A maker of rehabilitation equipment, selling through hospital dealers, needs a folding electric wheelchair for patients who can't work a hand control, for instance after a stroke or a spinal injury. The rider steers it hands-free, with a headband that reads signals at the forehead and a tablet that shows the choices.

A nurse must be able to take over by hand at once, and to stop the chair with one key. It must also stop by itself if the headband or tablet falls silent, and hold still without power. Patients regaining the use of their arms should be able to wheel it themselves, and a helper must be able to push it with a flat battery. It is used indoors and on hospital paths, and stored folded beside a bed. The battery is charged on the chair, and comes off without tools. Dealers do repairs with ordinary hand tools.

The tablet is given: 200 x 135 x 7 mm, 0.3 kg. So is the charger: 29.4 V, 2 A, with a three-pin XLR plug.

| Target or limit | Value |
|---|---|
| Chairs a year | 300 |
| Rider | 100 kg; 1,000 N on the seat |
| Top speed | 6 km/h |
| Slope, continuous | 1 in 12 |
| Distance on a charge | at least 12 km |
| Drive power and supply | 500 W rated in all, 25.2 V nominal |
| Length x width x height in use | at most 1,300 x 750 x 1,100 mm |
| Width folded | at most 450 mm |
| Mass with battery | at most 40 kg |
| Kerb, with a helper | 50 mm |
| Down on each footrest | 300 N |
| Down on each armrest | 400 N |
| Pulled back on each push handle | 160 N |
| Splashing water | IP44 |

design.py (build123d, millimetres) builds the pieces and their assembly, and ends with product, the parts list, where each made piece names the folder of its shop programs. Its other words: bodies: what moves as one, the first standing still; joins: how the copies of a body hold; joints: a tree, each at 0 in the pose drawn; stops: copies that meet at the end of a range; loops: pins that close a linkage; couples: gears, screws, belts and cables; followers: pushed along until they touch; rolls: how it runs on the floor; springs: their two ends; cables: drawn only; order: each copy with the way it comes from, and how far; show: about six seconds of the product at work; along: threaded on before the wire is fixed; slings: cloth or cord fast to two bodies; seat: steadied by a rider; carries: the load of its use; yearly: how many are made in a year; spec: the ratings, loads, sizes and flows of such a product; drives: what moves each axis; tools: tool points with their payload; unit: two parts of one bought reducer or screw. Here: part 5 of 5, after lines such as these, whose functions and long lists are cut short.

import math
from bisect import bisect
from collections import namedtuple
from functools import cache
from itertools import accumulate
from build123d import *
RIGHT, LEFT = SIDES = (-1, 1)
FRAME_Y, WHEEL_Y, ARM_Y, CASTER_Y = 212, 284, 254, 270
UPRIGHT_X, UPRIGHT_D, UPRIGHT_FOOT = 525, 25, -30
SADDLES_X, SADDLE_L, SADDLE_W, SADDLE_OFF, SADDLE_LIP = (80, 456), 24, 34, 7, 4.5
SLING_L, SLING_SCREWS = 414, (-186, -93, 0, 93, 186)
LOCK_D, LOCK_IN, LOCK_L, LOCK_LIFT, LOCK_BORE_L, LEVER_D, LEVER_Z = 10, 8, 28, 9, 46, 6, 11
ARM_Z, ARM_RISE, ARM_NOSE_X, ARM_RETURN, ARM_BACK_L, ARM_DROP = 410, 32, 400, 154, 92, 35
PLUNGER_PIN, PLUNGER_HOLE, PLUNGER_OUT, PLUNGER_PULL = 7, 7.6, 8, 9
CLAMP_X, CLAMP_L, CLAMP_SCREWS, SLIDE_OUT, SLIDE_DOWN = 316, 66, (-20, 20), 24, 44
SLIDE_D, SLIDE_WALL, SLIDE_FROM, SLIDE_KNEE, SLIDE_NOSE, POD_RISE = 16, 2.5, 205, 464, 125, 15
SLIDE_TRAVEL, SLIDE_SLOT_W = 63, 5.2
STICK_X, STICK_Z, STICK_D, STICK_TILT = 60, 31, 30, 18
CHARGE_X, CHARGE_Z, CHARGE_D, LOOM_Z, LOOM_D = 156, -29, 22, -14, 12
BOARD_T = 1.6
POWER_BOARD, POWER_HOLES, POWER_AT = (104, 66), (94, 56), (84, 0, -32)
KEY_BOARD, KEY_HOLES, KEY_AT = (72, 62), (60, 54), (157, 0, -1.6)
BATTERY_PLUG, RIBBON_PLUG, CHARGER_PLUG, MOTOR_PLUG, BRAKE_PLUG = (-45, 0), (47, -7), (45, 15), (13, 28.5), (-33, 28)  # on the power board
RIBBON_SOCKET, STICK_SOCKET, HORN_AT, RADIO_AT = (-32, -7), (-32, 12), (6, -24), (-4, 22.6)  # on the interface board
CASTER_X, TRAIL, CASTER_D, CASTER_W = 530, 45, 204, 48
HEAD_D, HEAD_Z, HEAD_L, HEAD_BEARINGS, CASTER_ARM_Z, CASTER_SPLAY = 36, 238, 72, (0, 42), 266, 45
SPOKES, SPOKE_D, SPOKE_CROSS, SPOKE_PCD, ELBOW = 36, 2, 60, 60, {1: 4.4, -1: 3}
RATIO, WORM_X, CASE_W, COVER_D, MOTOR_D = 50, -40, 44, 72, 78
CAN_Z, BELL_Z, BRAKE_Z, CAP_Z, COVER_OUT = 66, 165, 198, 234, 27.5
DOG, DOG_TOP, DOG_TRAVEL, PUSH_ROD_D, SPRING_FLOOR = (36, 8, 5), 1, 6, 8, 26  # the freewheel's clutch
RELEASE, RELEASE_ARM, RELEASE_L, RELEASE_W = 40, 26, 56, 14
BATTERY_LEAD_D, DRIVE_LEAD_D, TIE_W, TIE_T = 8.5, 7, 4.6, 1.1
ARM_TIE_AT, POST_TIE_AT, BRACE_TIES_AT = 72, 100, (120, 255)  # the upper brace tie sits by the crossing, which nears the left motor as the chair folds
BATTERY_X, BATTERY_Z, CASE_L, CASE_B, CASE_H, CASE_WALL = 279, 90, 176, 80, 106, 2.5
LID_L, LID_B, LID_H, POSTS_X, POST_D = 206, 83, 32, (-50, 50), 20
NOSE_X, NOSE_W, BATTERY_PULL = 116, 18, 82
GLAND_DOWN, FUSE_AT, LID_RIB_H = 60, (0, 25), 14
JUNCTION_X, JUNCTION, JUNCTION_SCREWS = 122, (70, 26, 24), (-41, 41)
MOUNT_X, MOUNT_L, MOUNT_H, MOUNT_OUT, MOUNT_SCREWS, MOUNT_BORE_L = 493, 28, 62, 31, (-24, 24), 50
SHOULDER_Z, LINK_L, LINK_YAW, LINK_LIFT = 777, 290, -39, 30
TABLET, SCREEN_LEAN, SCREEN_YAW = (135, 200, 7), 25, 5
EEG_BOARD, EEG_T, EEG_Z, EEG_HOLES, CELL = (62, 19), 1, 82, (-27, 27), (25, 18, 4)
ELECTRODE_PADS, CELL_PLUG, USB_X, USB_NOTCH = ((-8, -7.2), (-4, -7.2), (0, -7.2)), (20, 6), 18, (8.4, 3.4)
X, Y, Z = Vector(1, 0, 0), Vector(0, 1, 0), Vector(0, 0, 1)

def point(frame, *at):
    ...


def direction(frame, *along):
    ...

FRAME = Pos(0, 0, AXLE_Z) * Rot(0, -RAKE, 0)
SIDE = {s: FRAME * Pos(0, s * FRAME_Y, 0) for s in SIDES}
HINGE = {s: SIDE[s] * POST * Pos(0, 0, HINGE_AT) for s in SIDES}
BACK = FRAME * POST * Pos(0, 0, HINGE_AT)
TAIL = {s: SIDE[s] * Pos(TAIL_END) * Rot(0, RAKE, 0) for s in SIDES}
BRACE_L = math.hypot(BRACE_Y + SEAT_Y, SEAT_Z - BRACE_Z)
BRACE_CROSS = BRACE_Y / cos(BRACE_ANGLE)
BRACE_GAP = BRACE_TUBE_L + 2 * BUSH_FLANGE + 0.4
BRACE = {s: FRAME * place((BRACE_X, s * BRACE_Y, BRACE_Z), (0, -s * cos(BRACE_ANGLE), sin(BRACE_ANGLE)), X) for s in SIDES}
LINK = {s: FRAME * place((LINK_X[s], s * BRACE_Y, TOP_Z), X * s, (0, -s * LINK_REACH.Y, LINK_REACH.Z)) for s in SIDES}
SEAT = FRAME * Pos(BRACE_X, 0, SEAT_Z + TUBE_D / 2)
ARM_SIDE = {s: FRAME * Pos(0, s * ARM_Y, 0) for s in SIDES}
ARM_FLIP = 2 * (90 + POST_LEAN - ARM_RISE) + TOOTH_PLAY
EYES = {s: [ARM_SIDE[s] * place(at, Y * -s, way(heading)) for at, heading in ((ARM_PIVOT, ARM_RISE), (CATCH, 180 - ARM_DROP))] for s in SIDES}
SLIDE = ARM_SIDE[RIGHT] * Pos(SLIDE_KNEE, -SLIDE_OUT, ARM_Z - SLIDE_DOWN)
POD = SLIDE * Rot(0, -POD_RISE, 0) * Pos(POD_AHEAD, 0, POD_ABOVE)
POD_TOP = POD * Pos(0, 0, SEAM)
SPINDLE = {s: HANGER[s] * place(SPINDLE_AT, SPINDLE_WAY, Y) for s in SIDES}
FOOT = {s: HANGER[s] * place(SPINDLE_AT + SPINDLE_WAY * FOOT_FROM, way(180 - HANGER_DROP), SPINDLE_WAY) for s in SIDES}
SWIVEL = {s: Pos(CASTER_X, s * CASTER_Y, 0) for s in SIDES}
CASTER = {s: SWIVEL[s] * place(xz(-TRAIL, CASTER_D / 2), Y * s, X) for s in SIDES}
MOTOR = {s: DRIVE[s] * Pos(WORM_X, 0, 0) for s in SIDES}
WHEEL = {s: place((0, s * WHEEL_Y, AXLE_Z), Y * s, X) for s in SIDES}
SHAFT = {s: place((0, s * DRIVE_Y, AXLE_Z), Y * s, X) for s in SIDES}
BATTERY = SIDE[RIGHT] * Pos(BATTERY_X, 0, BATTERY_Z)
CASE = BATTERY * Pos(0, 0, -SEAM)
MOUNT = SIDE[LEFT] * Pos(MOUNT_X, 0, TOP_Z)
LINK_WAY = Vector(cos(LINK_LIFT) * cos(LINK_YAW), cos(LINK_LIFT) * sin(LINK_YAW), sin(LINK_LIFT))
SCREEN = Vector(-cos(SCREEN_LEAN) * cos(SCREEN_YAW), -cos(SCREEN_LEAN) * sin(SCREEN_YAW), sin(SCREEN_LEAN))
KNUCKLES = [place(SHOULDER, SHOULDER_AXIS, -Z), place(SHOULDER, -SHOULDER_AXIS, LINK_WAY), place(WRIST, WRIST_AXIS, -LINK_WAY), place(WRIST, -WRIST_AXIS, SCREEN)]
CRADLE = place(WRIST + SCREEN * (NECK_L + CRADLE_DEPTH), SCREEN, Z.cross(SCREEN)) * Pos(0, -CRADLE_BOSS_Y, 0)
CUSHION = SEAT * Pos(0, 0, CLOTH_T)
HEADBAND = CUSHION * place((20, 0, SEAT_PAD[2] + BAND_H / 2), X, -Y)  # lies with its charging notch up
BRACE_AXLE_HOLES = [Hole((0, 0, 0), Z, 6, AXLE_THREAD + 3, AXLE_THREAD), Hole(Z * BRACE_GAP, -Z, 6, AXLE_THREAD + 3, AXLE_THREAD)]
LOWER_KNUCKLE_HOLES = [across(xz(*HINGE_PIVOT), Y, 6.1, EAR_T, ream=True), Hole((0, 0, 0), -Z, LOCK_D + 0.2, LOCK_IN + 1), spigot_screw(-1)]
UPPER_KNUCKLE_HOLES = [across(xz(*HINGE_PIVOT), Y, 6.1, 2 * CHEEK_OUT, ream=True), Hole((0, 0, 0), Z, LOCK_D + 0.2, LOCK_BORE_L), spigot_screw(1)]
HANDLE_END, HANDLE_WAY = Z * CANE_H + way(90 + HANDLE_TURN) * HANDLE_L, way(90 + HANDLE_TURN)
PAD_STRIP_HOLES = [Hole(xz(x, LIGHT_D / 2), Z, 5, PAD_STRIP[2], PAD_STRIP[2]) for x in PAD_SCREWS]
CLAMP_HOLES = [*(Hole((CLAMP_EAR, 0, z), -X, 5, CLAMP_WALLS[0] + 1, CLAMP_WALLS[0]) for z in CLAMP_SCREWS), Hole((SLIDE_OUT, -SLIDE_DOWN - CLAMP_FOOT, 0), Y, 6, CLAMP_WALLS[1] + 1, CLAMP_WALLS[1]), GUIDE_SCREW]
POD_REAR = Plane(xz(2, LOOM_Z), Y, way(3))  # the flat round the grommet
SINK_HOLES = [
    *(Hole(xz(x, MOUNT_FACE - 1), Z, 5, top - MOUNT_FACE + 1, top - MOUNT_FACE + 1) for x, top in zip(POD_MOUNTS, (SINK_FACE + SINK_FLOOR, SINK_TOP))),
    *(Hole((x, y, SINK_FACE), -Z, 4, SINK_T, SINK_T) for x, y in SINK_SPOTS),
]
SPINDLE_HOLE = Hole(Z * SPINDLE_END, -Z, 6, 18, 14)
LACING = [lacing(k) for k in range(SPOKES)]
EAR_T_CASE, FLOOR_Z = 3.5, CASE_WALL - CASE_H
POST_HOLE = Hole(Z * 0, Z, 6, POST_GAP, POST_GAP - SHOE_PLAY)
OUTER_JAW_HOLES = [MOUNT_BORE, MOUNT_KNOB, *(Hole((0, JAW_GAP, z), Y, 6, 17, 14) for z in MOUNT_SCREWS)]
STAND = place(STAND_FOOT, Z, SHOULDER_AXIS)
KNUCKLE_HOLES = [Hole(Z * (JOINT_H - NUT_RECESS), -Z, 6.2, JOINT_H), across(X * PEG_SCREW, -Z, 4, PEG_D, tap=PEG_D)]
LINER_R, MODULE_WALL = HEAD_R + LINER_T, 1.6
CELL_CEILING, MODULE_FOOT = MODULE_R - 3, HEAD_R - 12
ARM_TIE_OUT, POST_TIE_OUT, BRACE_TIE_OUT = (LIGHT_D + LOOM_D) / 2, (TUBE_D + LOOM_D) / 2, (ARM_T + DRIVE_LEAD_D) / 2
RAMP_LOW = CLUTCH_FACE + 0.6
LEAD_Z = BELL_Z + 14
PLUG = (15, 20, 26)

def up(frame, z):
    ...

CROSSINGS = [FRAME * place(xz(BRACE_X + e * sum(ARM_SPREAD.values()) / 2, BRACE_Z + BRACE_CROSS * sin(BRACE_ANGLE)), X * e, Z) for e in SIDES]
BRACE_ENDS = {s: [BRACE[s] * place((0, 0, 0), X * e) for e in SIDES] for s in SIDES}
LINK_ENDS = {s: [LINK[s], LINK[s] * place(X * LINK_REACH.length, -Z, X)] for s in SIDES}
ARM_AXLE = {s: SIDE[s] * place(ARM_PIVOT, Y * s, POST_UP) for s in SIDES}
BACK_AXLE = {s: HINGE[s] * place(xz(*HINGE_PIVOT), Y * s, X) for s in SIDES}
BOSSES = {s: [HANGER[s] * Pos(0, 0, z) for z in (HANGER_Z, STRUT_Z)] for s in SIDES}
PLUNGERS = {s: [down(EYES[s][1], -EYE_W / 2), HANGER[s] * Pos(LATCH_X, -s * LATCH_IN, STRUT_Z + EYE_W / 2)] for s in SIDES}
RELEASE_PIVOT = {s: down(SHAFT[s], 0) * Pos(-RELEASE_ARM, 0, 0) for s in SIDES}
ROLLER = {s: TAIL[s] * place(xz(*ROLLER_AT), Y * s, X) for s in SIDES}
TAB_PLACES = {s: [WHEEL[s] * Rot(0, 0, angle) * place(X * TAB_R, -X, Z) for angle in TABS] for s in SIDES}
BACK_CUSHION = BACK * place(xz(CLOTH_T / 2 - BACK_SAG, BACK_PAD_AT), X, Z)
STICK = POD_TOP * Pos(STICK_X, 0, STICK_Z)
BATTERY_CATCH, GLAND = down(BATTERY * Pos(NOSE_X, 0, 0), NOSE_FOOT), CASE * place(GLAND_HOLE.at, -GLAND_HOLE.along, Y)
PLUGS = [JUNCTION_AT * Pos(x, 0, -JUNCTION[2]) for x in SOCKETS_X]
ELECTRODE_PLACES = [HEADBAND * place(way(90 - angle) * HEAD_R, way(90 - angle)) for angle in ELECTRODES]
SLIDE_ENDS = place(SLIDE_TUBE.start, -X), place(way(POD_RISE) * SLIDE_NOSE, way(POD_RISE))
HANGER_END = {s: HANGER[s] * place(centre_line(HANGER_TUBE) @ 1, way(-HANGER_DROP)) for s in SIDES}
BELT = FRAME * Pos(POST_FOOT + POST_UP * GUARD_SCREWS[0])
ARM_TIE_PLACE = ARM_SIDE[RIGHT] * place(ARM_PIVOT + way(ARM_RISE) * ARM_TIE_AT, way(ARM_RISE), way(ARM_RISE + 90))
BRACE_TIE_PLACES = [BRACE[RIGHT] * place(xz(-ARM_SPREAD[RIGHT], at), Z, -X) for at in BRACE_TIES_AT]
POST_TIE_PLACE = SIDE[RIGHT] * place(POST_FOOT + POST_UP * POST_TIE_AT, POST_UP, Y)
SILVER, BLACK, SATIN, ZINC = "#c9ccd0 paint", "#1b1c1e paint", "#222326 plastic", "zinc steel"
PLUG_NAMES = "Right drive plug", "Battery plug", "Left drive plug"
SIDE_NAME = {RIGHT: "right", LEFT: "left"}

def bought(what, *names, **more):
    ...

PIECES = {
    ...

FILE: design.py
    **bought("TAPPING 2.2x9.5", "Headband screw"),
    **bought("ISO7380 M4x8", "Sink screw"),
    **bought("ISO7380 M4x12", "Peg screw", finish="blackened steel"),
    **bought("ISO7380 M5x10", "Guide screw"),
    **bought("ISO7380 M5x14", "Tab screw"),
    **bought("ISO7380 M5x16", "Post screw", "Cane screw", "Saddle screw", "Back screw", "Junction screw"),
    **bought("ISO7380 M5x20", "Sling screw", finish=ZINC),
    **bought("ISO7380 M5x25", "Pad screw", "Clamp screw", "Pod bolt"),
    **bought("ISO7380 M5x30", "Stub bolt", finish="blackened steel"),
    **bought("ISO7380 M5x30", "Guard bolt"),
    **bought("ISO7380 M5x40", "Guard screw", finish=ZINC),
    **bought("ISO7380 M6x12", "Spindle screw", finish="blackened steel"),
    **bought("ISO7380 M6x30", "Hinge bolt", "Roller bolt", finish=ZINC),
    **bought("ISO7380 M6x45", "Battery bolt"),
    **bought("ISO7380 M8x75", "Caster axle", finish=ZINC),
    **bought("ISO7380 M8x80", "Arm bolt", finish=ZINC),
    **bought("ISO4762 M6x20", "Axle screw"),
    **bought("ISO4762 M6x30", "Jaw screw"),
    **bought("ISO4762 M6x60", "Drive bolt"),
    **bought("ISO4762 M8x45", "Cross bolt"),
    **bought("ISO4017 M6x20", "Lug bolt"),
    **bought("ISO4017 M6x30", "Link bolt"),
    **bought("ISO4017 M8x50", "Hanger bolt"),
    **bought("ISO7040 M5", "Guard nut", "Post nut", "Tab nut"),
    **bought("ISO7040 M5", "Stub nut", finish="blackened steel"),
    **bought("ISO7040 M6", "Link nut", "Hinge nut", "Drive nut", "Roller nut"),
    **bought("ISO7040 M8", "Cross nut", "Caster nut", "Hanger nut", "Arm nut"),
    **bought("ISO7040 M10", "Hub nut", "Stem nut"),
    **bought("ISO7040 M12", "Crown nut"),
    **bought("ISO4032 M6", "Joint nut"),
    **bought("ISO7089 M5", "Back washer"),
    **bought("ISO7089 M8", "Cross washer", "Hanger washer", "Arm washer"),
    **bought("NYLON M6", "Link shim"),
    **bought("NYLON M12", "Footplate shim"),
    **bought("INSERT M4x6", "Cradle insert"),
}
for name, holes in (("Brace axle", BRACE_AXLE_HOLES), ("Lower knuckle", LOWER_KNUCKLE_HOLES), ("Upper knuckle", UPPER_KNUCKLE_HOLES), ("Pad strip", PAD_STRIP_HOLES), ("Arm clamp", CLAMP_HOLES), ("Footplate spindle", [SPINDLE_HOLE]), ("Outer jaw", OUTER_JAW_HOLES), ("Tablet knuckle", KNUCKLE_HOLES), ("Pod sink", SINK_HOLES), ("Battery post", [POST_HOLE])):
    PIECES[name]["threads"] = [{"male": False, "d": h.d, "pitch": {4: 0.7, 5: 0.8, 6: 1}[h.d], "from": Vector(h.at), "to": Vector(h.at) + h.along * h.tap} for h in holes if h.tap]

HANDED = "Guard", "Footplate", "Catch eye"
A_SIDE = {
    "Outer spoke": SPOKES // 2, "Inner spoke": SPOKES // 2, "Nipple": SPOKES,
    **dict.fromkeys(("Sling screw", "Sling nut"), len(SLING_SCREWS)),
    **dict.fromkeys(("Drive bolt", "Drive nut", "Rim tab", "Tab screw", "Tab nut"), 4),
    **dict.fromkeys((
        "Brace lug", "Saddle", "Saddle screw", "Saddle nut", "Guard screw", "Post nut", "Back nut", "Brace arm", "Seat rail plug", "Brace bush", "Axle screw", "Link shim", "Link nut", "Back washer", "Back screw",
        "Gear cover", "Output bearing outer", "Output bearing inner", "Worm bearing outer", "Worm bearing inner", "Motor magnet", "Brush", "Head bearing outer", "Head bearing inner",
        "Wheel bearing outer", "Wheel bearing inner", "Fork spacer", "Tip cheek", "Hanger boss", "Hanger sleeve", "Hanger washer", "Hanger bolt", "Hanger nut", "Eye screw", "Pad screw", "Clamp screw",
    ), 2),
}


def of(s, *names):
    """The copies of these pieces on one side."""
    return [f"{SIDE_NAME[s].title()} {name.lower()}-1" if name in HANDED else f"{name}-{(s > 0) * A_SIDE.get(name, 1) + k + 1}" for name in names for k in range(A_SIDE.get(name, 1))]


def one(s, name, k=0):
    return of(s, name)[k]


def copies(name, count):
    return [f"{name}-{k + 1}" for k in range(count)]


def firsts(*names):
    return [f"{name}-1" for name in names]


CASE_PARTS = "Gear case", "Gear cover", "Output bearing outer", "Output seal", "Clutch cap", "Worm bearing outer", "Front bell", "Input seal", "Motor can", "Motor magnet", "Brush", "Rear bell", "Tail bearing outer", "Brake body", "Brake cap"
OUTPUT_PARTS = "Output shaft", "Worm wheel", "Clutch spring", "Output bearing inner"
ROTOR_PARTS = "Armature", "Worm shaft", "Commutator", "Worm bearing inner", "Tail bearing inner", "Brake disc"
POD_PARTS = [
    *firsts("Slide tube", "Pod base", "Pod gasket", "Pod top", "Sound vent", "Pod sink", "Gap pad", "Power board", "Interface board", "Keypad", "Joystick base", "Joystick nut", "Charge socket", "Socket nut", "Grommet"),
    *copies("Slide plug", 2), *copies("Sink screw", 4), *copies("Pod bolt", 2), *copies("Pod screw", 4), *copies("Power board screw", 4), *copies("Interface screw", 4),
]


def side_bodies(s):
    n = SIDE_NAME[s]
    frame = of(
        s, "Rear tube", "Top rail", "Lower rail", "Front upright", "Caster arm", "Caster stay", "Head tube", "Motor plate", "Brace lug", "Link lug", "Hanger lug", "Latch lug", "Guard tab", "Catch bush", "Rail plug", "Upright plug",
        "Saddle", "Saddle screw", "Saddle nut", "Post nut", "Guard screw", "Guard bolt", "Guard nut", "Brace axle", "Axle screw", "Lug bolt", "Lower knuckle", "Post screw", *CASE_PARTS, "Drive bolt", "Drive nut", "Head bearing outer", "Head cap",
        "Tip stub", "Stub plug", "Tip cheek", "Roller bolt", "Roller nut", "Stub bolt", "Stub nut", "Hanger sleeve", "Hanger washer", "Hanger bolt", "Hanger nut", "Pivot saddle", "Arm sleeve", "Arm washer", "Arm bolt", "Arm nut", "Guard",
    ) + [one(s, "Link shim"), one(s, "Link nut")]
    brace = of(s, "Brace tube", "Brace arm", "Seat rail", "Seat rail plug", "Brace bush", "Sling strip", "Sling screw", "Sling nut") + [one(-s, "Link bolt"), one(-s, "Link sleeve"), one(-s, "Link shim", 1), one(-s, "Link nut", 1)]
    crossing = [copy for name, count in (("Cross sleeve", 2), ("Cross shim", 2), ("Cross washer", 4), ("Cross bolt", 2), ("Cross nut", 2)) for copy in copies(name, count)]
    return {
        f"{n} frame": frame + (firsts("Outer jaw", "Inner jaw", "Post knob") + copies("Jaw screw", 2) if s == LEFT else []),
        f"{n} brace": brace + (crossing + ["Seat sling-1", *copies("Lead tie", 2)] if s == RIGHT else []),
        f"{n} link": of(s, "Guide link"),
        f"{n} wheel": of(s, *OUTPUT_PARTS, "Key", "Hub", "Rim", "Outer spoke", "Inner spoke", "Nipple", "Rim tape", "Inner tube", "Tyre", "Hand rim", "Rim tab", "Tab screw", "Tab nut", "Hub cap", "Hub nut"),
        f"{n} rotor": of(s, *ROTOR_PARTS),
        f"{n} release": of(s, "Release lever"),
        f"{n} dog": of(s, "Clutch dog"),
        f"{n} fork": of(s, "Caster fork", "Caster stem", "Stem spacer", "Stem nut", "Crown nut", "Head bearing inner", "Wheel bearing inner", "Hub spacer", "Fork spacer", "Caster axle", "Caster nut"),
        f"{n} caster": of(s, "Caster wheel", "Caster tyre", "Wheel bearing outer"),
        f"{n} roller": of(s, "Tip roller"),
        f"{n} cane": of(s, "Upper knuckle", "Cane", "Cane screw", "Grip", "Hinge bolt", "Hinge nut", "Lock spring", "Back washer", "Back screw", "Back nut") + (["Back sling-1"] if s == RIGHT else []),
        f"{n} lock": of(s, "Lock pin", "Lock lever"),
        f"{n} armrest": of(s, "Arm tube", "Arm eye", "Catch eye", "Eye screw", "Catch body", "Arm pad", "Pad strip", "Pad screw", "Arm clamp", "Clamp screw", "Clamp knob") + (firsts("Loom tie", "Guide screw") if s == RIGHT else []),
        f"{n} catch": of(s, "Catch pin"),
        f"{n} hanger": of(s, "Hanger tube", "Hanger plug", "Hanger strut", "Guide boss", "Hanger boss", "Latch body", "Footplate spindle", "Footplate shim", "Wave washer", "Spindle washer", "Spindle screw"),
        f"{n} latch": of(s, "Latch pin"),
        f"{n} footplate": of(s, "Footplate", "Footplate label"),
    }


BODIES = {
    **side_bodies(RIGHT),
    **side_bodies(LEFT),
    "battery": [*firsts("Battery case", "Lid gasket", "Battery lid", "Cell pack", "Battery catch body", "Gland", "Gland nut", "Fuse holder", "Fuse nut"), *copies("Lid screw", 4)],
    "battery catch": ["Battery catch pin-1"],
    "pod": POD_PARTS,
    "stick": ["Joystick lever-1"],
    "tablet post": firsts("Tablet post", "Tablet knuckle", "Peg screw", "Friction washer"),
    "tablet link": ["Tablet link-1", "Tablet knuckle-2", "Tablet knuckle-3", "Peg screw-2", "Peg screw-3", "Friction washer-2", "Joint knob-1", "Joint nut-1"],
    "tablet": ["Tablet knuckle-4", "Peg screw-4", "Joint knob-2", "Joint nut-2", *firsts("Cradle", "Top jaw", "Cradle insert", "Jaw knob", "Tablet", "Screen")],
    "cushion": firsts("Seat foam", "Seat cover"),
    "back cushion": firsts("Back foam", "Back cover"),
    "headband": [*firsts("Headband liner", "Headband cover", "Charge bung", "Headband board", "Pouch cell", "Headband strap", "Strap slider"), *copies("Electrode", 3), *copies("Headband screw", 2)],
}


def side_joins(s):
    def join(how, host, *guests):
        return [[guest, host, how] for guest in guests]

    upper, lower, latch = of(s, "Guide boss", "Hanger boss")
    return [
        *join("weld", one(s, "Rear tube"), *of(s, "Top rail", "Lower rail", "Motor plate")),
        *join("weld", one(s, "Top rail"), *of(s, "Front upright", "Link lug", "Guard tab", "Catch bush")),
        *join("weld", one(s, "Lower rail"), *of(s, "Front upright", "Brace lug", "Caster arm")),
        *join("weld", one(s, "Front upright"), *of(s, "Hanger lug", "Latch lug", "Caster stay")),
        *join("weld", one(s, "Head tube"), *of(s, "Caster arm", "Caster stay")),
        *join("weld", one(s, "Brace tube"), *of(s, "Brace arm")),
        *join("weld", one(s, "Seat rail"), *of(s, "Brace arm")),
        *join("weld", one(s, "Hanger tube"), upper, one(s, "Hanger strut")),
        *join("weld", lower, latch, one(s, "Hanger strut")),
        *join("weld", one(s, "Hand rim"), *of(s, "Rim tab")),
        *join("weld", one(s, "Tip stub"), *of(s, "Tip cheek")),
        *join("crimp", one(s, "Top rail"), *of(s, "Saddle nut")),
        *join("crimp", one(s, "Seat rail"), *of(s, "Sling nut")),
        *join("crimp", one(s, "Cane"), *of(s, "Back nut")),
        *join("press", one(s, "Top rail"), one(s, "Rail plug")),
        *join("press", one(s, "Front upright"), one(s, "Upright plug")),
        *join("press", one(s, "Seat rail"), *of(s, "Seat rail plug")),
        *join("press", one(s, "Brace tube"), *of(s, "Brace bush")),
        *join("press", one(s, "Head tube"), *of(s, "Head bearing outer", "Head cap")),
        *join("press", one(s, "Caster wheel"), *of(s, "Wheel bearing outer", "Caster tyre")),
        *join("glue", one(s, "Cane"), one(s, "Grip")),  # pushed on wet with grip adhesive
        *join("press", one(s, "Hanger tube"), *of(s, "Footplate spindle", "Hanger plug")),
        *join("press", one(s, "Tip stub"), one(s, "Stub plug")),
        *join("glue", one(s, "Rim"), one(s, "Rim tape")),
        *join("glue", one(s, "Footplate"), one(s, "Footplate label")),  # self-adhesive
        *join("press", one(s, "Rim"), one(s, "Tyre")),  # the air presses its beads into the rim
        *join("overmould", one(s, "Pad strip"), one(s, "Arm pad")),
        # Retaining compound
        *join("glue", one(s, "Lock pin"), one(s, "Lock lever")),
        *join("glue", one(s, "Arm tube"), *of(s, "Arm eye", "Catch eye")),
        *join("glue", one(s, "Catch eye"), one(s, "Catch body")),
        *join("glue", latch, one(s, "Latch body")),
    ]


JOINS = [
    *side_joins(RIGHT),
    *side_joins(LEFT),
    *([*firsts(f"{name} foam", f"{name} cover"), "glue"] for name in ("Seat", "Back")),
    *([*firsts(*pair), "glue"] for pair in (("Grommet", "Pod base"), ("Pod sink", "Pod base"))),  # bedded in silicone sealant
    *([*firsts(*pair), "glue"] for pair in (("Pod gasket", "Pod top"), ("Lid gasket", "Battery case"), ("Sound vent", "Pod base"))),  # self-adhesive
    ["Battery catch body-1", "Battery lid-1", "glue"],  # two-part epoxy, which fills the drafted hole and doesn't craze ABS
    ["Cradle insert-1", "Cradle-1", "press"],  # melted in
    *([copy, "Headband liner-1", "press"] for copy in copies("Electrode", 3)),
    *([copy, "Slide tube-1", "press"] for copy in copies("Slide plug", 2)),
    *([copy, "Top rail-1", "crimp"] for copy in copies("Junction nut", 2)),
    ["Post tie-1", "Rear tube-1", "tie"],
    ["Loom tie-1", "Arm tube-1", "tie"],  # left wide enough for the loom to slide
    *([copy, "Brace arm-1", "tie"] for copy in copies("Lead tie", 2)),
    ["Gap pad-1", "Pod sink-1", "glue"],  # by its own tack
    ["Cell pack-1", "Battery case-1", "glue"],  # foam tape
    ["Pouch cell-1", "Headband cover-1", "glue"],  # pull-tab tape; the cell is plugged in, and can be changed
    ["Headband strap-1", "Headband liner-1", "glue"],  # hot-melt film
    ["Headband cover-1", "Headband liner-1", "glue"],  # bedded in silicone sealant, which is cut to change the cell
    ["Charge bung-1", "Headband cover-1", "glue"],  # by its tail only, with rubber-toughened instant adhesive
    ["Strap slider-1", "Headband strap-1", "sew"],  # the strap doubles back through it to set the size
    ["Inner jaw-1", "Top rail-2", "clamp"],
    ["Outer jaw-1", "Top rail-2", "clamp"],
]

FOLD, BACK_FOLD, HANGER_SWING, FOOT_FLIP, JOINT_FOLD, WRIST_BACK = 48.8, 131, 137, 90, 60, -7.5
SHOULDER_OPEN = 90 + LINK_LIFT
WRIST_OPEN = SCREEN.get_angle(-LINK_WAY)
SHOULDER_RANGE, WRIST_RANGE = [JOINT_FOLD - SHOULDER_OPEN, 360 - JOINT_FOLD - SHOULDER_OPEN], [WRIST_BACK, 360 - JOINT_FOLD - WRIST_OPEN]
READY_TO_FOLD = {"right footplate": FOOT_FLIP, "left footplate": FOOT_FLIP}
BATTERY_TRAVEL = UPRIGHT_X - BATTERY_X - NOSE_X - (UPRIGHT_D + NOSE_W) / 2


def joint(name, kind, on, moves, frame, axis, **more):
    return {"name": name, "type": kind, "on": on, "moves": moves, "at": frame.position, "axis": direction(frame, *axis), **more}


def side_joints(s):
    n = SIDE_NAME[s]
    frame = f"{n} frame"
    return [
        joint(f"{n} wheel", "hinge", frame, f"{n} wheel", WHEEL[s], Z * s),
        joint(f"{n} rotor", "hinge", frame, f"{n} rotor", up(MOTOR[s], CAN_Z), Z),
        joint(f"{n} freewheel", "hinge", frame, f"{n} release", up(RELEASE_PIVOT[s], RAMP_LOW), Z * -s, range=[-RELEASE, RELEASE], holds_by=of(s, "Release lever", "Clutch dog")),
        joint(f"{n} clutch", "slide", f"{n} wheel", f"{n} dog", SHAFT[s], Z, range=[0, DOG_TRAVEL]),
        joint(f"{n} swivel", "hinge", frame, f"{n} fork", up(SWIVEL[s], HEAD_Z), Z),
        joint(f"{n} caster", "hinge", f"{n} fork", f"{n} caster", CASTER[s], Z * s),
        joint(f"{n} roller", "hinge", frame, f"{n} roller", ROLLER[s], Z * s),
        joint(f"{n} link", "hinge", frame, f"{n} link", LINK[s], Z),
        joint(f"{n} back", "hinge", frame, f"{n} cane", BACK_AXLE[s], Z * -s, range=[0, BACK_FOLD], after={**READY_TO_FOLD, "fold": FOLD, f"{n} lock": LOCK_LIFT}, holds_by=of(s, "Lock pin", "Lower knuckle")),
        joint(f"{n} lock", "slide", f"{n} cane", f"{n} lock", HINGE[s], Z, range=[0, LOCK_LIFT]),
        joint(f"{n} armrest", "hinge", frame, f"{n} armrest", ARM_AXLE[s], Z * -s, range=[0, ARM_FLIP], after={f"{n} catch": PLUNGER_PULL}, holds_by=of(s, "Catch pin", "Catch bush")),
        joint(f"{n} catch", "slide", f"{n} armrest", f"{n} catch", PLUNGERS[s][0], Z, range=[0, PLUNGER_PULL], holds_by=of(s, "Catch pin", "Catch body")),
        joint(f"{n} hanger", "hinge", frame, f"{n} hanger", BOSSES[s][0], Z * s, range=[0, HANGER_SWING], after={f"{n} latch": PLUNGER_PULL}, holds_by=of(s, "Latch pin", "Latch lug")),
        joint(f"{n} latch", "slide", f"{n} hanger", f"{n} latch", PLUNGERS[s][1], Z, range=[0, PLUNGER_PULL], holds_by=of(s, "Latch pin", "Latch body")),
        joint(f"{n} footplate", "hinge", f"{n} hanger", f"{n} footplate", FOOT[s], X * -s, range=[0, FOOT_FLIP], holds_by=of(s, "Wave washer", "Footplate")),
    ]


def side_stops(s):
    n = SIDE_NAME[s]
    pairs = [
        ("freewheel", -RELEASE, "Release lever", "Clutch cap"), ("freewheel", RELEASE, "Release lever", "Clutch cap"),
        ("clutch", 0, "Clutch dog", "Output shaft"), ("clutch", DOG_TRAVEL, "Clutch dog", "Output shaft"),
        ("back", 0, "Upper knuckle", "Lower knuckle"), ("back", BACK_FOLD, "Grip", "Motor can"),
        ("lock", 0, "Lock lever", "Upper knuckle"), ("lock", LOCK_LIFT, "Lock lever", "Upper knuckle"),
        ("armrest", 0, "Catch eye", "Catch bush"), ("armrest", ARM_FLIP, "Arm eye", "Pivot saddle"),
        ("catch", 0, "Catch pin", "Catch body"), ("catch", PLUNGER_PULL, "Catch pin", "Catch body"),
        ("latch", 0, "Latch pin", "Latch body"), ("latch", PLUNGER_PULL, "Latch pin", "Latch body"),
        ("hanger", HANGER_SWING, "Hanger tube", "Rail plug"), ("footplate", 0, "Footplate", "Hanger tube"), ("footplate", FOOT_FLIP, "Footplate", "Hanger tube"),
    ]
    return [{"joint": f"{n} {name}", "at": at, "between": [one(s, a), one(s, b)]} for name, at, a, b in pairs] + [{"joint": f"{n} hanger", "at": 0, "between": [one(s, "Hanger boss", 1), one(s, "Front upright")]}]


JOINTS = [
    joint("fold", "hinge", "right frame", "right brace", BRACE[RIGHT], X, range=[0, FOLD], after=READY_TO_FOLD),
    joint("brace crossing", "hinge", "right brace", "left brace", CROSSINGS[1], Z),
    joint("left brace pivot", "hinge", "left brace", "left frame", BRACE[LEFT], X),
    *side_joints(RIGHT),
    *side_joints(LEFT),
    # Part way along, both shoes are clear of the posts, and the battery is taken out sideways ahead of the wheel
    joint("battery", "slide", "right frame", "battery", up(BATTERY, LID_H), X, range=[0, BATTERY_TRAVEL], after={"battery catch": PLUNGER_PULL}, holds_by=firsts("Battery catch pin", "Top rail")),
    joint("battery catch", "slide", "battery", "battery catch", BATTERY_CATCH, Z, range=[0, PLUNGER_PULL], holds_by=firsts("Battery catch pin", "Battery catch body")),
    joint("pod slide", "slide", "right armrest", "pod", SLIDE * Pos(CLAMP_X - SLIDE_KNEE, 0, 0), X, range=[0, SLIDE_TRAVEL], holds_by=firsts("Clamp knob", "Slide tube")),
    joint("stick", "ball", "pod", "stick", STICK, Z, range=[-STICK_TILT, STICK_TILT], holds_by=firsts("Joystick lever", "Joystick base")),
    joint("tablet swivel", "hinge", "left frame", "tablet post", up(STAND, MOUNT_BORE_L / 2), Z, holds_by=firsts("Post knob", "Tablet post")),
    joint("tablet shoulder", "hinge", "tablet post", "tablet link", KNUCKLES[0], Z, range=SHOULDER_RANGE, after={"tablet swivel": -30}, holds_by=["Friction washer-1", "Tablet knuckle-2"]),
    joint("tablet wrist", "hinge", "tablet link", "tablet", KNUCKLES[2], -Z, range=WRIST_RANGE, holds_by=["Friction washer-2", "Tablet knuckle-4"]),
    joint("cushion", "slide", "right brace", "cushion", CUSHION, X, range=[0, 1000], loose=True),
    joint("back cushion", "slide", "right cane", "back cushion", BACK_CUSHION, (X + Z).normalized(), range=[0, 800], loose=True),  # held by hook-and-loop tape
    joint("headband", "slide", "cushion", "headband", HEADBAND, -Y, range=[0, 300], loose=True),
]


def put(what, frame=None, along=Z, travel=60, **more):
    """A step: these copies come from the direction along, seen in frame."""
    step = {"put": [what] if isinstance(what, str) else what, **more}
    return step if frame is None else {**step, "from": direction(frame, *along), "travel": travel}


def swung(frame, axis, angle):
    return {"at": frame.position, "axis": direction(frame, *axis), "angle": angle}


def group(name, *steps):
    return {"group": name, "steps": list(steps)}


SUPPLY_STEPS = [put(copies("Junction nut", 2), FRAME, -Z, 20), put(copies("Battery post", 2), FRAME, -Z, 30), put(copies("Battery bolt", 2), FRAME)]
MOUNT_STEPS = [put("Outer jaw-1", MOUNT, Y), put("Inner jaw-1", MOUNT, -Y), put(copies("Jaw screw", 2), MOUNT, -Y)]
SLIDE_STEPS = [put("Slide tube-1", SLIDE, X, 160), *(put(f"Slide plug-{k + 1}", SLIDE * end, Z, 20) for k, end in enumerate(SLIDE_ENDS)), put("Guide screw-1", SLIDE, Y, 20)]

def side_groups(s):
    n, out, side = SIDE_NAME[s], Y * s, SIDE[s]

    def fit(name, frame, along, travel=60, k=None):
        return put(of(s, name) if k is None else one(s, name, k), frame, along, travel)

    def pair(name, k, frame, along):
        return put([one(s, f"{name} outer", k), one(s, f"{name} inner", k)], frame, along, 40)

    spokes = {outer: iter(of(s, name)) for outer, name in ((1, "Outer spoke"), (-1, "Inner spoke"))}
    return [
        group(
            f"{n} frame", put(one(s, "Rear tube")), fit("Motor plate", side, -X, 100), fit("Top rail", side, X), fit("Lower rail", side, X), fit("Front upright", side, -Z, 200),
            fit("Brace lug", side, -out), fit("Link lug", side, -out), fit("Hanger lug", side, X), fit("Latch lug", side, X), fit("Guard tab", side, Z), fit("Catch bush", side, Z),
            fit("Caster arm", side, out), fit("Caster stay", side, out), fit("Head tube", side, X + out),
        ),
        group(
            f"{n} side", put(f"@{n} frame"), fit("Saddle nut", side, Z, 20), fit("Saddle", side, Z), fit("Saddle screw", side, Z),
            *(SUPPLY_STEPS if s == RIGHT else MOUNT_STEPS),
        ),
        group(
            f"{n} brace", put(one(s, "Brace tube")), fit("Brace arm", BRACE[s], Z), fit("Seat rail", BRACE[s], Z), fit("Sling nut", side, Z, 20),
        ),
        group(f"{n} hand rim", put(one(s, "Hand rim")), fit("Rim tab", WHEEL[s], -Z)),
        group(
            f"{n} wheel", put(one(s, "Hub")), *(put(next(spokes[k.outer]), WHEEL[s], -k.elbow, 30) for k in LACING), fit("Rim", WHEEL[s], Z),
            *(fit("Nipple", WHEEL[s], k.along, 30, i) for i, k in enumerate(LACING)), put(f"@{n} hand rim", WHEEL[s], Z, 80),
            *(fit(name, spot, along, 30, k) for k, spot in enumerate(TAB_PLACES[s]) for name, along in (("Tab screw", -Z), ("Tab nut", Z))),
            put(of(s, "Rim tape"), in_place="wound"), put(of(s, "Tyre", "Inner tube"), WHEEL[s], -Z),
        ),
        group(
            f"{n} caster wheel", put(one(s, "Caster wheel")), fit("Caster tyre", CASTER[s], Z), pair("Wheel bearing", 0, CASTER[s], Z), fit("Hub spacer", CASTER[s], -Z), pair("Wheel bearing", 1, CASTER[s], -Z),
        ),
        group(
            f"{n} fork", put(one(s, "Caster fork")), fit("Caster stem", SWIVEL[s], Z), fit("Crown nut", SWIVEL[s], -Z, 160), put(f"@{n} caster wheel", SWIVEL[s], -Z, 150),
            fit("Fork spacer", SWIVEL[s], -Z, 120), fit("Caster axle", CASTER[s], Z, 90), fit("Caster nut", CASTER[s], -Z),
        ),
        group(
            f"{n} anti-tip", put(one(s, "Tip stub")), fit("Tip cheek", TAIL[s], Y, k=1), fit("Tip cheek", TAIL[s], -Y, k=0), fit("Stub plug", TAIL[s], -X), fit("Tip roller", TAIL[s], -Z), fit("Roller bolt", ROLLER[s], Z), fit("Roller nut", ROLLER[s], -Z),
        ),
        group(
            f"{n} hanger", put(one(s, "Hanger tube")), fit("Guide boss", side, -X), fit("Hanger strut", side, -X), fit("Hanger boss", side, -X, k=0), fit("Hanger boss", side, -out, k=1),
            put(of(s, "Latch body", "Latch pin"), side, Z, 50), fit("Hanger plug", HANGER_END[s], Z, 20), fit("Hanger sleeve", side, Z, 40), fit("Footplate spindle", SPINDLE[s], -Z, 170), fit("Footplate shim", SPINDLE[s], Z, 150),
            put(one(s, "Footplate"), SPINDLE[s], Z, 170, turn=swung(FOOT[s], X * -s, FOOT_FLIP / 2)),
            put(one(s, "Footplate label"), FOOT[s], Z, 20),
            *(put(one(s, name), path=[direction(FOOT[s], 4, 0, 0), direction(FOOT[s], 0, 0, -50)]) for name in ("Wave washer", "Spindle washer")), fit("Spindle screw", SPINDLE[s], Z),
        ),
        group(
            f"{n} cane", put(one(s, "Upper knuckle")), fit("Lock spring", HINGE[s], -Z, 90), fit("Lock pin", HINGE[s], -Z), fit("Lock lever", HINGE[s], -X), fit("Cane", HINGE[s], Z), fit("Cane screw", HINGE[s], X), fit("Back nut", HINGE[s], X, 20),
            fit("Grip", HINGE[s], HANDLE_WAY, 130),
        ),
        group(f"{n} pad", put(one(s, "Pad strip")), fit("Arm pad", side, Z)),
        group(
            f"{n} armrest", put(one(s, "Arm tube")), *(fit(name, eye, -X, 40) for name, eye in zip(("Arm eye", "Catch eye"), EYES[s])), fit("Eye screw", side, -out),
            fit("Arm clamp", side, out), fit("Clamp screw", side, -out), put(f"@{n} pad", side, Z), fit("Pad screw", side, -Z, 30), fit("Arm sleeve", side, out),
            *(SLIDE_STEPS if s == RIGHT else []),
        ),
    ]


def brace_steps(s):
    return [
        *(put(one(s, name, k), end, Z, 30) for name in ("Seat rail plug", "Brace bush") for k, end in enumerate(BRACE_ENDS[s])),
        put(one(s, "Brace axle"), FRAME, X, BRACE_GAP + 60),
    ]


def side_steps(s):
    """What goes on one side once the frames are joined."""
    n, out, side = SIDE_NAME[s], Y * s, SIDE[s]

    def fit(name, frame, along, travel=60, k=None):
        return put(of(s, name) if k is None else one(s, name, k), frame, along, travel)

    head = [[one(s, "Head bearing outer", k), one(s, "Head bearing inner", k)] for k in (0, 1)]
    return [
        put(of(s, *CASE_PARTS, *OUTPUT_PARTS, *ROTOR_PARTS, "Clutch dog", "Release lever"), side, -X, 150), fit("Drive bolt", side, out, 70), fit("Drive nut", side, -out, 20),
        put(f"@{n} anti-tip", TAIL[s], -X, 70), fit("Stub bolt", TAIL[s], Z, 35), fit("Stub nut", TAIL[s], -Z, 20),
        put(head[0], SWIVEL[s], -Z, 30), fit("Stem spacer", SWIVEL[s], Z, 80), put(head[1], SWIVEL[s], Z, 40), put(f"@{n} fork", SWIVEL[s], -Z, 90), fit("Stem nut", SWIVEL[s], Z, 40), fit("Head cap", SWIVEL[s], Z, 20),
        fit("Rail plug", side, X, 20), fit("Upright plug", side, -Z, 20),
        put(f"@{n} hanger", path=[direction(side, 0, 0, 10), direction(side, 80, 0, 0)]), fit("Hanger washer", side, X, 30),
        fit("Hanger bolt", side, Z, k=0), fit("Hanger nut", side, -Z, 12, 0), fit("Hanger bolt", side, -Z, k=1), fit("Hanger nut", side, Z, 12, 1),
        fit("Lower knuckle", HINGE[s], Z), fit("Post screw", HINGE[s], X), put(f"@{n} cane", HINGE[s], Z), fit("Hinge bolt", side, out), fit("Hinge nut", side, -out, 20),
    ]


def guard_steps(s):
    """The guard's bolts also clamp the back's lower wing and the belt's end. The armrest goes on raised, and is lowered onto its stud."""
    return [
        put(of(s, "Guard"), FRAME, Y * s), put(of(s, "Guard screw", "Guard bolt"), FRAME, Y * s, 45), put(of(s, "Post nut", "Guard nut"), FRAME, Y * -s, 20),
        put(of(s, "Pivot saddle"), FRAME, Y * s), put(f"@{SIDE_NAME[s]} armrest", FRAME, Y * s, turn=swung(ARM_AXLE[s], Z * -s, 10)), put(of(s, "Catch body", "Catch pin"), FRAME, Y * s),
        put(of(s, "Arm bolt"), FRAME, Y * s, 90), put(of(s, "Arm washer"), FRAME, Y * -s, 20), put(of(s, "Arm nut"), FRAME, Y * -s, 20),
    ]


def wheel_steps(s):
    return [put(one(s, "Key"), SHAFT[s], X, 12), put(f"@{SIDE_NAME[s]} wheel", WHEEL[s], Z, 120), put(one(s, "Hub cap"), WHEEL[s], Z), put(one(s, "Hub nut"), WHEEL[s], Z)]


def link_steps(s):
    return [
        put(one(s, "Link sleeve"), LINK_ENDS[s][1], -Z, 20), put(one(s, "Guide link"), FRAME, Z - Y * s, 80), put(of(s, "Link shim"), FRAME, Z - Y * s, 40),
        *(put(one(s, bolt), end, -Z, 35) for bolt, end in zip(("Lug bolt", "Link bolt"), LINK_ENDS[s])), *(put(one(s, "Link nut", k), end, Z, 12) for k, end in enumerate(LINK_ENDS[s])),
    ]


ORDER = [
    group("lid", put("Battery lid-1"), put("Fuse holder-1", BATTERY), put("Fuse nut-1", BATTERY, -Z)),
    group("battery", put("Battery case-1"), put("Gland-1", GLAND), put("Gland nut-1", GLAND, -Z, 20), put("Cell pack-1", CASE, Z, 130), put("Lid gasket-1", CASE), put("@lid", CASE), put(copies("Lid screw", 4), CASE, -Z)),
    *side_groups(RIGHT),
    *side_groups(LEFT),
    group(
        "cross-brace", put("@right brace"), put("@left brace", BRACE[LEFT], Z, BRACE_L + 100, turn=swung(BRACE[LEFT], Z, 90)),
        put(copies("Cross shim", 2), FRAME, Z, 40),
        *(step for k, spot in enumerate(CROSSINGS) for step in (
            put(f"Cross sleeve-{k + 1}", spot, Z, 40), put(f"Cross washer-{2 * k + 1}", spot, Z, 20), put(f"Cross bolt-{k + 1}", spot, Z), put(f"Cross washer-{2 * k + 2}", spot, -Z, 20), put(f"Cross nut-{k + 1}", spot, -Z, 20),
        )),
        *brace_steps(RIGHT), *brace_steps(LEFT),
    ),
    group(
        "pod top", put("Pod top-1"), put(firsts("Joystick base", "Joystick lever"), POD), put("Joystick nut-1", POD, -Z), put("Keypad-1", POD, -Z), put("Interface board-1", POD, -Z), put(copies("Interface screw", 4), POD, -Z), put("Pod gasket-1", POD, -Z),
    ),
    group(
        "pod", put("Pod base-1"), put("Pod sink-1", POD, -Z), put(copies("Sink screw", 4), POD), put("Gap pad-1", POD), put("Charge socket-1", POD, -Z), put("Socket nut-1", POD), put("Sound vent-1", POD), put("Power board-1", POD), put(copies("Power board screw", 4), POD),
        put("Grommet-1", POD), put("@pod top", POD), put(copies("Pod screw", 4), POD, -Z),
    ),
    group(
        "cradle", put("Cradle-1"), put("Cradle insert-1", CRADLE, -Z), put("Tablet knuckle-4", CRADLE, -Z), put("Peg screw-4", KNUCKLES[3]), put("Joint nut-2", KNUCKLES[3]),
        put(firsts("Tablet", "Screen"), CRADLE, Y, TABLET[1]), put("Top jaw-1", CRADLE, Y), put("Jaw knob-1", CRADLE, -Z, 15),
    ),
    group("tablet link", put("Tablet link-1"), *(step for k in (1, 2) for step in (put(f"Tablet knuckle-{k + 1}", KNUCKLES[k], -X), put(f"Peg screw-{k + 1}", KNUCKLES[k]))), put("Joint nut-1", KNUCKLES[1])),
    group(
        "tablet arm", put("Tablet post-1"), put("Tablet knuckle-1", KNUCKLES[0], -X), put("Peg screw-1", KNUCKLES[0]),
        put("Friction washer-1", KNUCKLES[0], -Z), put("@tablet link", KNUCKLES[0], -Z), put("Joint knob-1", KNUCKLES[0]),
        put("Friction washer-2", KNUCKLES[2], -Z), put("@cradle", KNUCKLES[2], -Z, 20), put("Joint knob-2", KNUCKLES[2]),
    ),
    group("headband cover", put("Headband cover-1"), put("Pouch cell-1", HEADBAND, -Z)),
    group("strap", put("Headband strap-1"), {"put": ["Strap slider-1"], "along": "Headband strap-1"}),
    group(
        "headband", put("Headband liner-1"), *(put(f"Electrode-{k + 1}", spot, -Z, 20) for k, spot in enumerate(ELECTRODE_PLACES)), put("Headband board-1", HEADBAND),
        put("@headband cover", HEADBAND), put(copies("Headband screw", 2), HEADBAND, -Z, 20), put("Charge bung-1", HEADBAND, -Y, 20), put("@strap", HEADBAND, Y),
    ),
    group("seat sling", put("Seat sling-1"), put(copies("Sling strip", 2), SEAT, X, SLING_L + 10)),
    group("cushion", put("Seat foam-1"), put("Seat cover-1", CUSHION)),
    group("back cushion", put("Back foam-1"), put("Back cover-1", BACK_CUSHION)),
    put("@cross-brace"),
    *(step for s in SIDES for step in (
        put(f"@{SIDE_NAME[s]} side", path=[direction(FRAME, 0, 0, -SADDLE_LIP - 0.3), direction(FRAME, 0, s * 120, 0)]), *(put(one(s, "Axle screw", k), end, Z, 25) for k, end in enumerate(BRACE_ENDS[s])),
    )),
    *link_steps(RIGHT), *link_steps(LEFT),
    put("@seat sling", SEAT), put(copies("Sling screw", 2 * len(SLING_SCREWS)), SEAT),
    *side_steps(RIGHT), *side_steps(LEFT),
    put("Back sling-1", BACK, -X, 100), put(copies("Back washer", 4), BACK, X), put(copies("Back screw", 4), BACK, X),
    put("Lap belt-1", BELT, X, 40), *guard_steps(RIGHT), *guard_steps(LEFT),
    put(copies("Clamp knob", 2), FRAME, -Z, 20), put("@pod", POD), put(copies("Pod bolt", 2), POD, -Z, 30),
    put(firsts("Junction", *PLUG_NAMES), FRAME, -Y), put(copies("Junction screw", 2), FRAME, -Z, 20),  # the junction comes on the pod's loom
    put([*firsts("Loom tie", "Post tie"), *copies("Lead tie", 2)], in_place="tied"),
    *wheel_steps(RIGHT), *wheel_steps(LEFT),
    put("@battery", path=[direction(FRAME, x, y, 0) for x, y in ((BATTERY_PULL, 0), (0, -34), (24, 0), (0, -160))]),
    put(firsts("Battery catch body", "Battery catch pin"), path=[direction(FRAME, 0, 0, -45), direction(FRAME, 0, -100, 0)]),
    put("@tablet arm", STAND, Z, 80), put("Post knob-1", MOUNT, Y), put("@cushion", CUSHION, X, 450), put("@back cushion", BACK_CUSHION), put("@headband", CUSHION),
]


def cable(d, finish, *stretches):
    """Each stretch: a body, the frame that its points are given in, and the points."""
    return {"d": d, "finish": finish, "through": [[body, point(frame, *spot)] for body, frame, *spots in stretches for spot in spots]}


def plug_tail(k):
    return "right frame", PLUGS[k], (0, 0, -PLUG[2] - 14), (0, 0, -PLUG[2])


def drive_lead(s):
    return f"{SIDE_NAME[s]} frame", MOTOR[s] * Rot(0, 0, -s * 45), (MOTOR_D / 2, 0, LEAD_Z), (MOTOR_D / 2 + 18, 0, LEAD_Z - 3)


def over(board, spot, height):
    """A point above a board's top."""
    return board[0] + spot[0], board[1] + spot[1], board[2] + BOARD_T + height


LOOM_END, RED = (24, 0, LOOM_Z + 1), "red plastic"
CASTER_BEARING = math.degrees(math.atan2(CASTER_Y, CASTER_X))

product = {
    "name": "Brain-controlled folding power wheelchair",
    "yearly": 300,
    "pieces": PIECES,
    "bodies": BODIES,
    "joins": JOINS,
    "joints": JOINTS,
    "stops": [
        *side_stops(RIGHT),
        *side_stops(LEFT),
        *({"joint": "pod slide", "at": at, "between": firsts("Slide tube", "Guide screw")} for at in (0, SLIDE_TRAVEL)),
        {"joint": "battery", "at": 0, "between": ["Battery lid-1", "Battery post-2"]},
        {"joint": "battery", "at": BATTERY_TRAVEL, "between": firsts("Battery lid", "Front upright")},
        *({"joint": "battery catch", "at": at, "between": firsts("Battery catch pin", "Battery catch body")} for at in (0, PLUNGER_PULL)),
        {"joint": "fold", "at": 0, "between": ["Seat rail-1", "Saddle-3"]},
        {"joint": "fold", "at": FOLD, "between": copies("Rear bell", 2)},
        *({"joint": "tablet shoulder", "at": at, "between": copies("Tablet knuckle", 2)} for at in SHOULDER_RANGE),
        {"joint": "tablet wrist", "at": WRIST_RANGE[0], "between": firsts("Tablet link", "Tablet")},
        {"joint": "tablet wrist", "at": WRIST_RANGE[1], "between": ["Tablet knuckle-3", "Tablet knuckle-4"]},
    ],
    "loops": [{"between": [f"{SIDE_NAME[s]} link", f"{SIDE_NAME[-s]} brace"], "at": LINK_ENDS[s][1].position, "axis": direction(FRAME, *X)} for s in SIDES],
    "couples": [{"follows": f"{SIDE_NAME[s]} rotor", "drive": f"{SIDE_NAME[s]} wheel", "ratio": RATIO, "between": of(s, "Worm shaft", "Worm wheel"), "unit": True} for s in SIDES],
    "followers": [{"joint": f"{SIDE_NAME[s]} clutch", "between": of(s, "Clutch dog", "Release lever"), "toward": -1} for s in SIDES],
    # 0.75 N m rated and 1.45 N m at the 25 A limit, through 50:1 at 70%; held to 6 km/h
    "drives": [{"joint": f"{SIDE_NAME[s]} wheel", "by": of(s, "Motor can", "Armature"), "rated": 26, "peak": 50, "speed": 353, "brake": True} for s in SIDES],
    "tools": [{"on": "Seat sling-1", "at": SEAT.position, "payload_kg": 100}],
    "rolls": {"along": [1, 0, 0], "wheels": [[f"{SIDE_NAME[s]} {name}", one(s, tyre)] for s in SIDES for name, tyre in (("wheel", "Tyre"), ("caster", "Caster tyre"))]},
    "slings": [[copy, f"right {body}", f"left {body}"] for copy, body in (("Seat sling-1", "brace"), ("Back sling-1", "cane"), ("Back sling-1", "frame"), ("Lap belt-1", "frame"))],
    "springs": [
        *({"copy": one(s, "Lock spring"), "from": [f"{SIDE_NAME[s]} cane", point(HINGE[s], 0, 0, LOCK_BORE_L)], "to": [f"{SIDE_NAME[s]} lock", point(HINGE[s], 0, 0, LOCK_L - LOCK_IN)]} for s in SIDES),
        *({"copy": one(s, "Clutch spring"), "from": [f"{SIDE_NAME[s]} wheel", point(SHAFT[s], 0, 0, SPRING_FLOOR)], "to": [f"{SIDE_NAME[s]} dog", point(SHAFT[s], 0, 0, DOG_TOP)]} for s in SIDES),
    ],
    # 25.2 V, 26 A rated, held to 40 A: cell pack > 30 A time-lag fuse > battery plug > junction > loom > power board, whose relay feeds both bridges.
    # 25.2 V safety rail, 1 A: 2 A fuse on the power board > a switch that the stop latch holds shut > relay coil, both brakes, and the 12 V regulator of the gate drivers.
    # 5 V, 0.5 A: converter on the power board > ribbon > interface board; 3.3 V from there for the radio module and the joystick.
    # Right and left motor, 25 A peak: one four-quadrant MOSFET bridge each, with its two-way current sensor > loom > junction > drive plug > lead. Their brakes, 0.45 A: one switch each, by the same way.
    # Joystick: four analogue inputs of the interface board, two opposed for each axis. Bridge thermistor: one more, by the ribbon.
    # Stop key, or the watchdog: clears the latch on the interface board, so the relay opens, the gates go dead and the brakes fall in; only the on key sets it again.
    # Charger, 29.4 V 2 A: XLR socket > power board > loom > pack. Headband: 3.7 V pouch cell > its board; three electrodes > its amplifier; radio to the tablet.
    # Tablet: runs on its own cell, is charged off the chair, and reaches the interface board by radio.
    "cables": [
        cable(
            LOOM_D, "black rubber", ("pod", POD, LOOM_END), ("pod", POD * Location(POD_REAR), (0, 0, 8), (0, 0, -10)),
            ("right armrest", ARM_SIDE[RIGHT], (410, -31, ARM_Z - 7), (300, -29, ARM_Z - 6), (190, -30, ARM_Z - 2), (125, -20, ARM_Z + 16), (88, -4, ARM_Z + 14)), ("right armrest", ARM_TIE_PLACE, (ARM_TIE_OUT, 0, 0)),
            ("right frame", SIDE[RIGHT], (40, -26, 402), (24, 11, 412), (-5, 44, 416), (-30, 64, 387), (-25, 67, 342), (-4, 56, 301)),  # slack for the armrest and the pod's slide
            ("right frame", SIDE[RIGHT], (17, 35, 263)), ("right frame", POST_TIE_PLACE, (POST_TIE_OUT, 0, 8), (POST_TIE_OUT, 0, -6)),
            ("right frame", SIDE[RIGHT], (35, 24, 168), (44, 28, 134), (66, 12, 120), (JUNCTION_X - JUNCTION[0] / 2, 0, 120)),
        ),
        # The battery is unplugged before it is drawn off.
        cable(BATTERY_LEAD_D, "black rubber", ("battery", GLAND, (0, 0, -9), (0, 0, 28)), ("right frame", SIDE[RIGHT], (142, 0, 28), (124, 0, 44)), plug_tail(1)),
        cable(DRIVE_LEAD_D, "black rubber", drive_lead(RIGHT), ("right frame", SIDE[RIGHT], (45, 70, 130), (74, 40, 58), (94, 12, 54)), plug_tail(0)),
        cable(
            DRIVE_LEAD_D, "black rubber", drive_lead(LEFT),
            ("left frame", SIDE[LEFT], (18, -87, 185)), ("right brace", BRACE_TIE_PLACES[1], (50, 18, 35), (30, 12, 31)),  # service loop for the fold
            ("right brace", BRACE_TIE_PLACES[1], (BRACE_TIE_OUT, 0, 6), (BRACE_TIE_OUT, 0, -6), (BRACE_TIE_OUT + 16, 0, BRACE_CROSS - BRACE_TIES_AT[1])),
            ("right brace", BRACE_TIE_PLACES[0], (BRACE_TIE_OUT, 0, 30), (BRACE_TIE_OUT, 0, -30)), ("right frame", SIDE[RIGHT], (116, 48, 14), (140, 16, 46)), plug_tail(2),
        ),
        cable(3.5, RED, ("battery", CASE, (20, 10, FLOOR_Z + 107)), ("battery", BATTERY, (14, 18, 5), (*FUSE_AT, LID_H - 22))),
        cable(3.5, RED, ("battery", BATTERY, (-4, 26, LID_H - 22), (-20, 24, 6), (-58, 14, 5), (-75, 6, -10), (-73, 3, -50)), ("battery", GLAND, (0, 0, -9))),
        cable(3.5, "black rubber", ("battery", CASE, (-40, -10, FLOOR_Z + 107)), ("battery", BATTERY, (-58, -8, 5), (-75, -6, -10), (-73, -3, -50)), ("battery", GLAND, (0, 0, -9))),
        cable(4, RED, ("pod", POD, LOOM_END, (32, 0, LOOM_Z + 1), over(POWER_AT, BATTERY_PLUG, 12))),
        *(cable(3.5, "black rubber", ("pod", POD, LOOM_END, (40, s * 12, -8), (70, s * 20, -7), (95, s * 26, -10), over(POWER_AT, (MOTOR_PLUG[0], s * MOTOR_PLUG[1]), 9))) for s in SIDES),
        cable(3, "grey plastic", ("pod", POD, LOOM_END, (36, 12, -12), (48, 25, -15), over(POWER_AT, BRAKE_PLUG, 6))),
        cable(3, "grey plastic", ("pod", POD_TOP, (STICK_X, 0, STICK_Z - 24), (STICK_X + 14, 4, 0), (104, 12, 2), over(KEY_AT, STICK_SOCKET, 2))),
        *(
            cable(1, finish, ("pod", POD_TOP * Pos(0, y, 0), over(KEY_AT, RIBBON_SOCKET, 2), (116, -7, 1)), ("pod", POD * Pos(0, y, 0), (114, -7, -7), (128, -7, -17), over(POWER_AT, RIBBON_PLUG, 3)))
            for y, finish in ((-5, RED), (0, "black rubber"), (5, "grey plastic"))
        ),
        *(
            cable(1.6, finish, ("pod", POD * Pos(0, y, 0), (CHARGE_X, 0, CHARGE_Z + 20), (148, 6, -6), (135, 14, -10), over(POWER_AT, CHARGER_PLUG, 9)))
            for y, finish in ((-4, RED), (0, "black rubber"), (4, "grey plastic"))
        ),
        *(
            cable(0.6, "white plastic", ("headband", spot, (0, 0, 3.6)), ("headband", HEADBAND, *((x, y - 0.8, math.sqrt((LINER_R + 0.7) ** 2 - x * x)) for x in way_in), (pad, y, EEG_Z)))
            for spot, (pad, y), way_in in zip(ELECTRODE_PLACES, ELECTRODE_PADS, ((-28, -17), (), (28, 14)))
        ),
        *(cable(0.6, finish, ("headband", HEADBAND, (CELL[0] / 2, y, CELL_CEILING - 2), (CELL[0] / 2 + 3, y, EEG_Z + EEG_T + 1.8), (CELL_PLUG[0] - 2, y, EEG_Z + EEG_T + 1.4))) for y, finish in ((CELL_PLUG[1] - 0.5, RED), (CELL_PLUG[1] + 0.5, "black rubber"))),
    ],
    "order": ORDER,
    "show": [
        {"move": {"tablet shoulder": 20}, "seconds": 0.5},
        {"move": {"stick.tilt": 15}, "seconds": 0.2},
        {"move": {"roll": 800}, "seconds": 1.8},
        {"move": {"stick.tilt": -15, "right swivel": 180, "left swivel": -180}, "seconds": 0.6},
        {"move": {"roll": 0}, "seconds": 1.6},
        {"move": {"stick.tilt": 0, "right swivel": 90 - CASTER_BEARING, "left swivel": CASTER_BEARING - 270}, "seconds": 0.3},
        {"move": {"right wheel": 90, "left wheel": -90}, "seconds": 1},
    ],
    "carries": [{"on": ["Seat rail-1", "Seat rail-2"], "newtons": 1000}],
    "seat": "Seat sling-1",
    "spec": {
        "size": [1160, 675, 1000],
        "grams": 35000,
        "volts": 25.2,
        "watts": 500,
        "ip": 44,
        "loads": [
            {"on": "Right footplate-1", "newtons": 300, "way": [0, 0, -1]},
            {"on": "Arm pad-2", "newtons": 400, "way": [0, 0, -1]},
            {"on": "Grip-1", "newtons": 160, "way": [-1, 0, 0]},  # each handle, to tip chair and rider over a kerb
        ],
    },
}
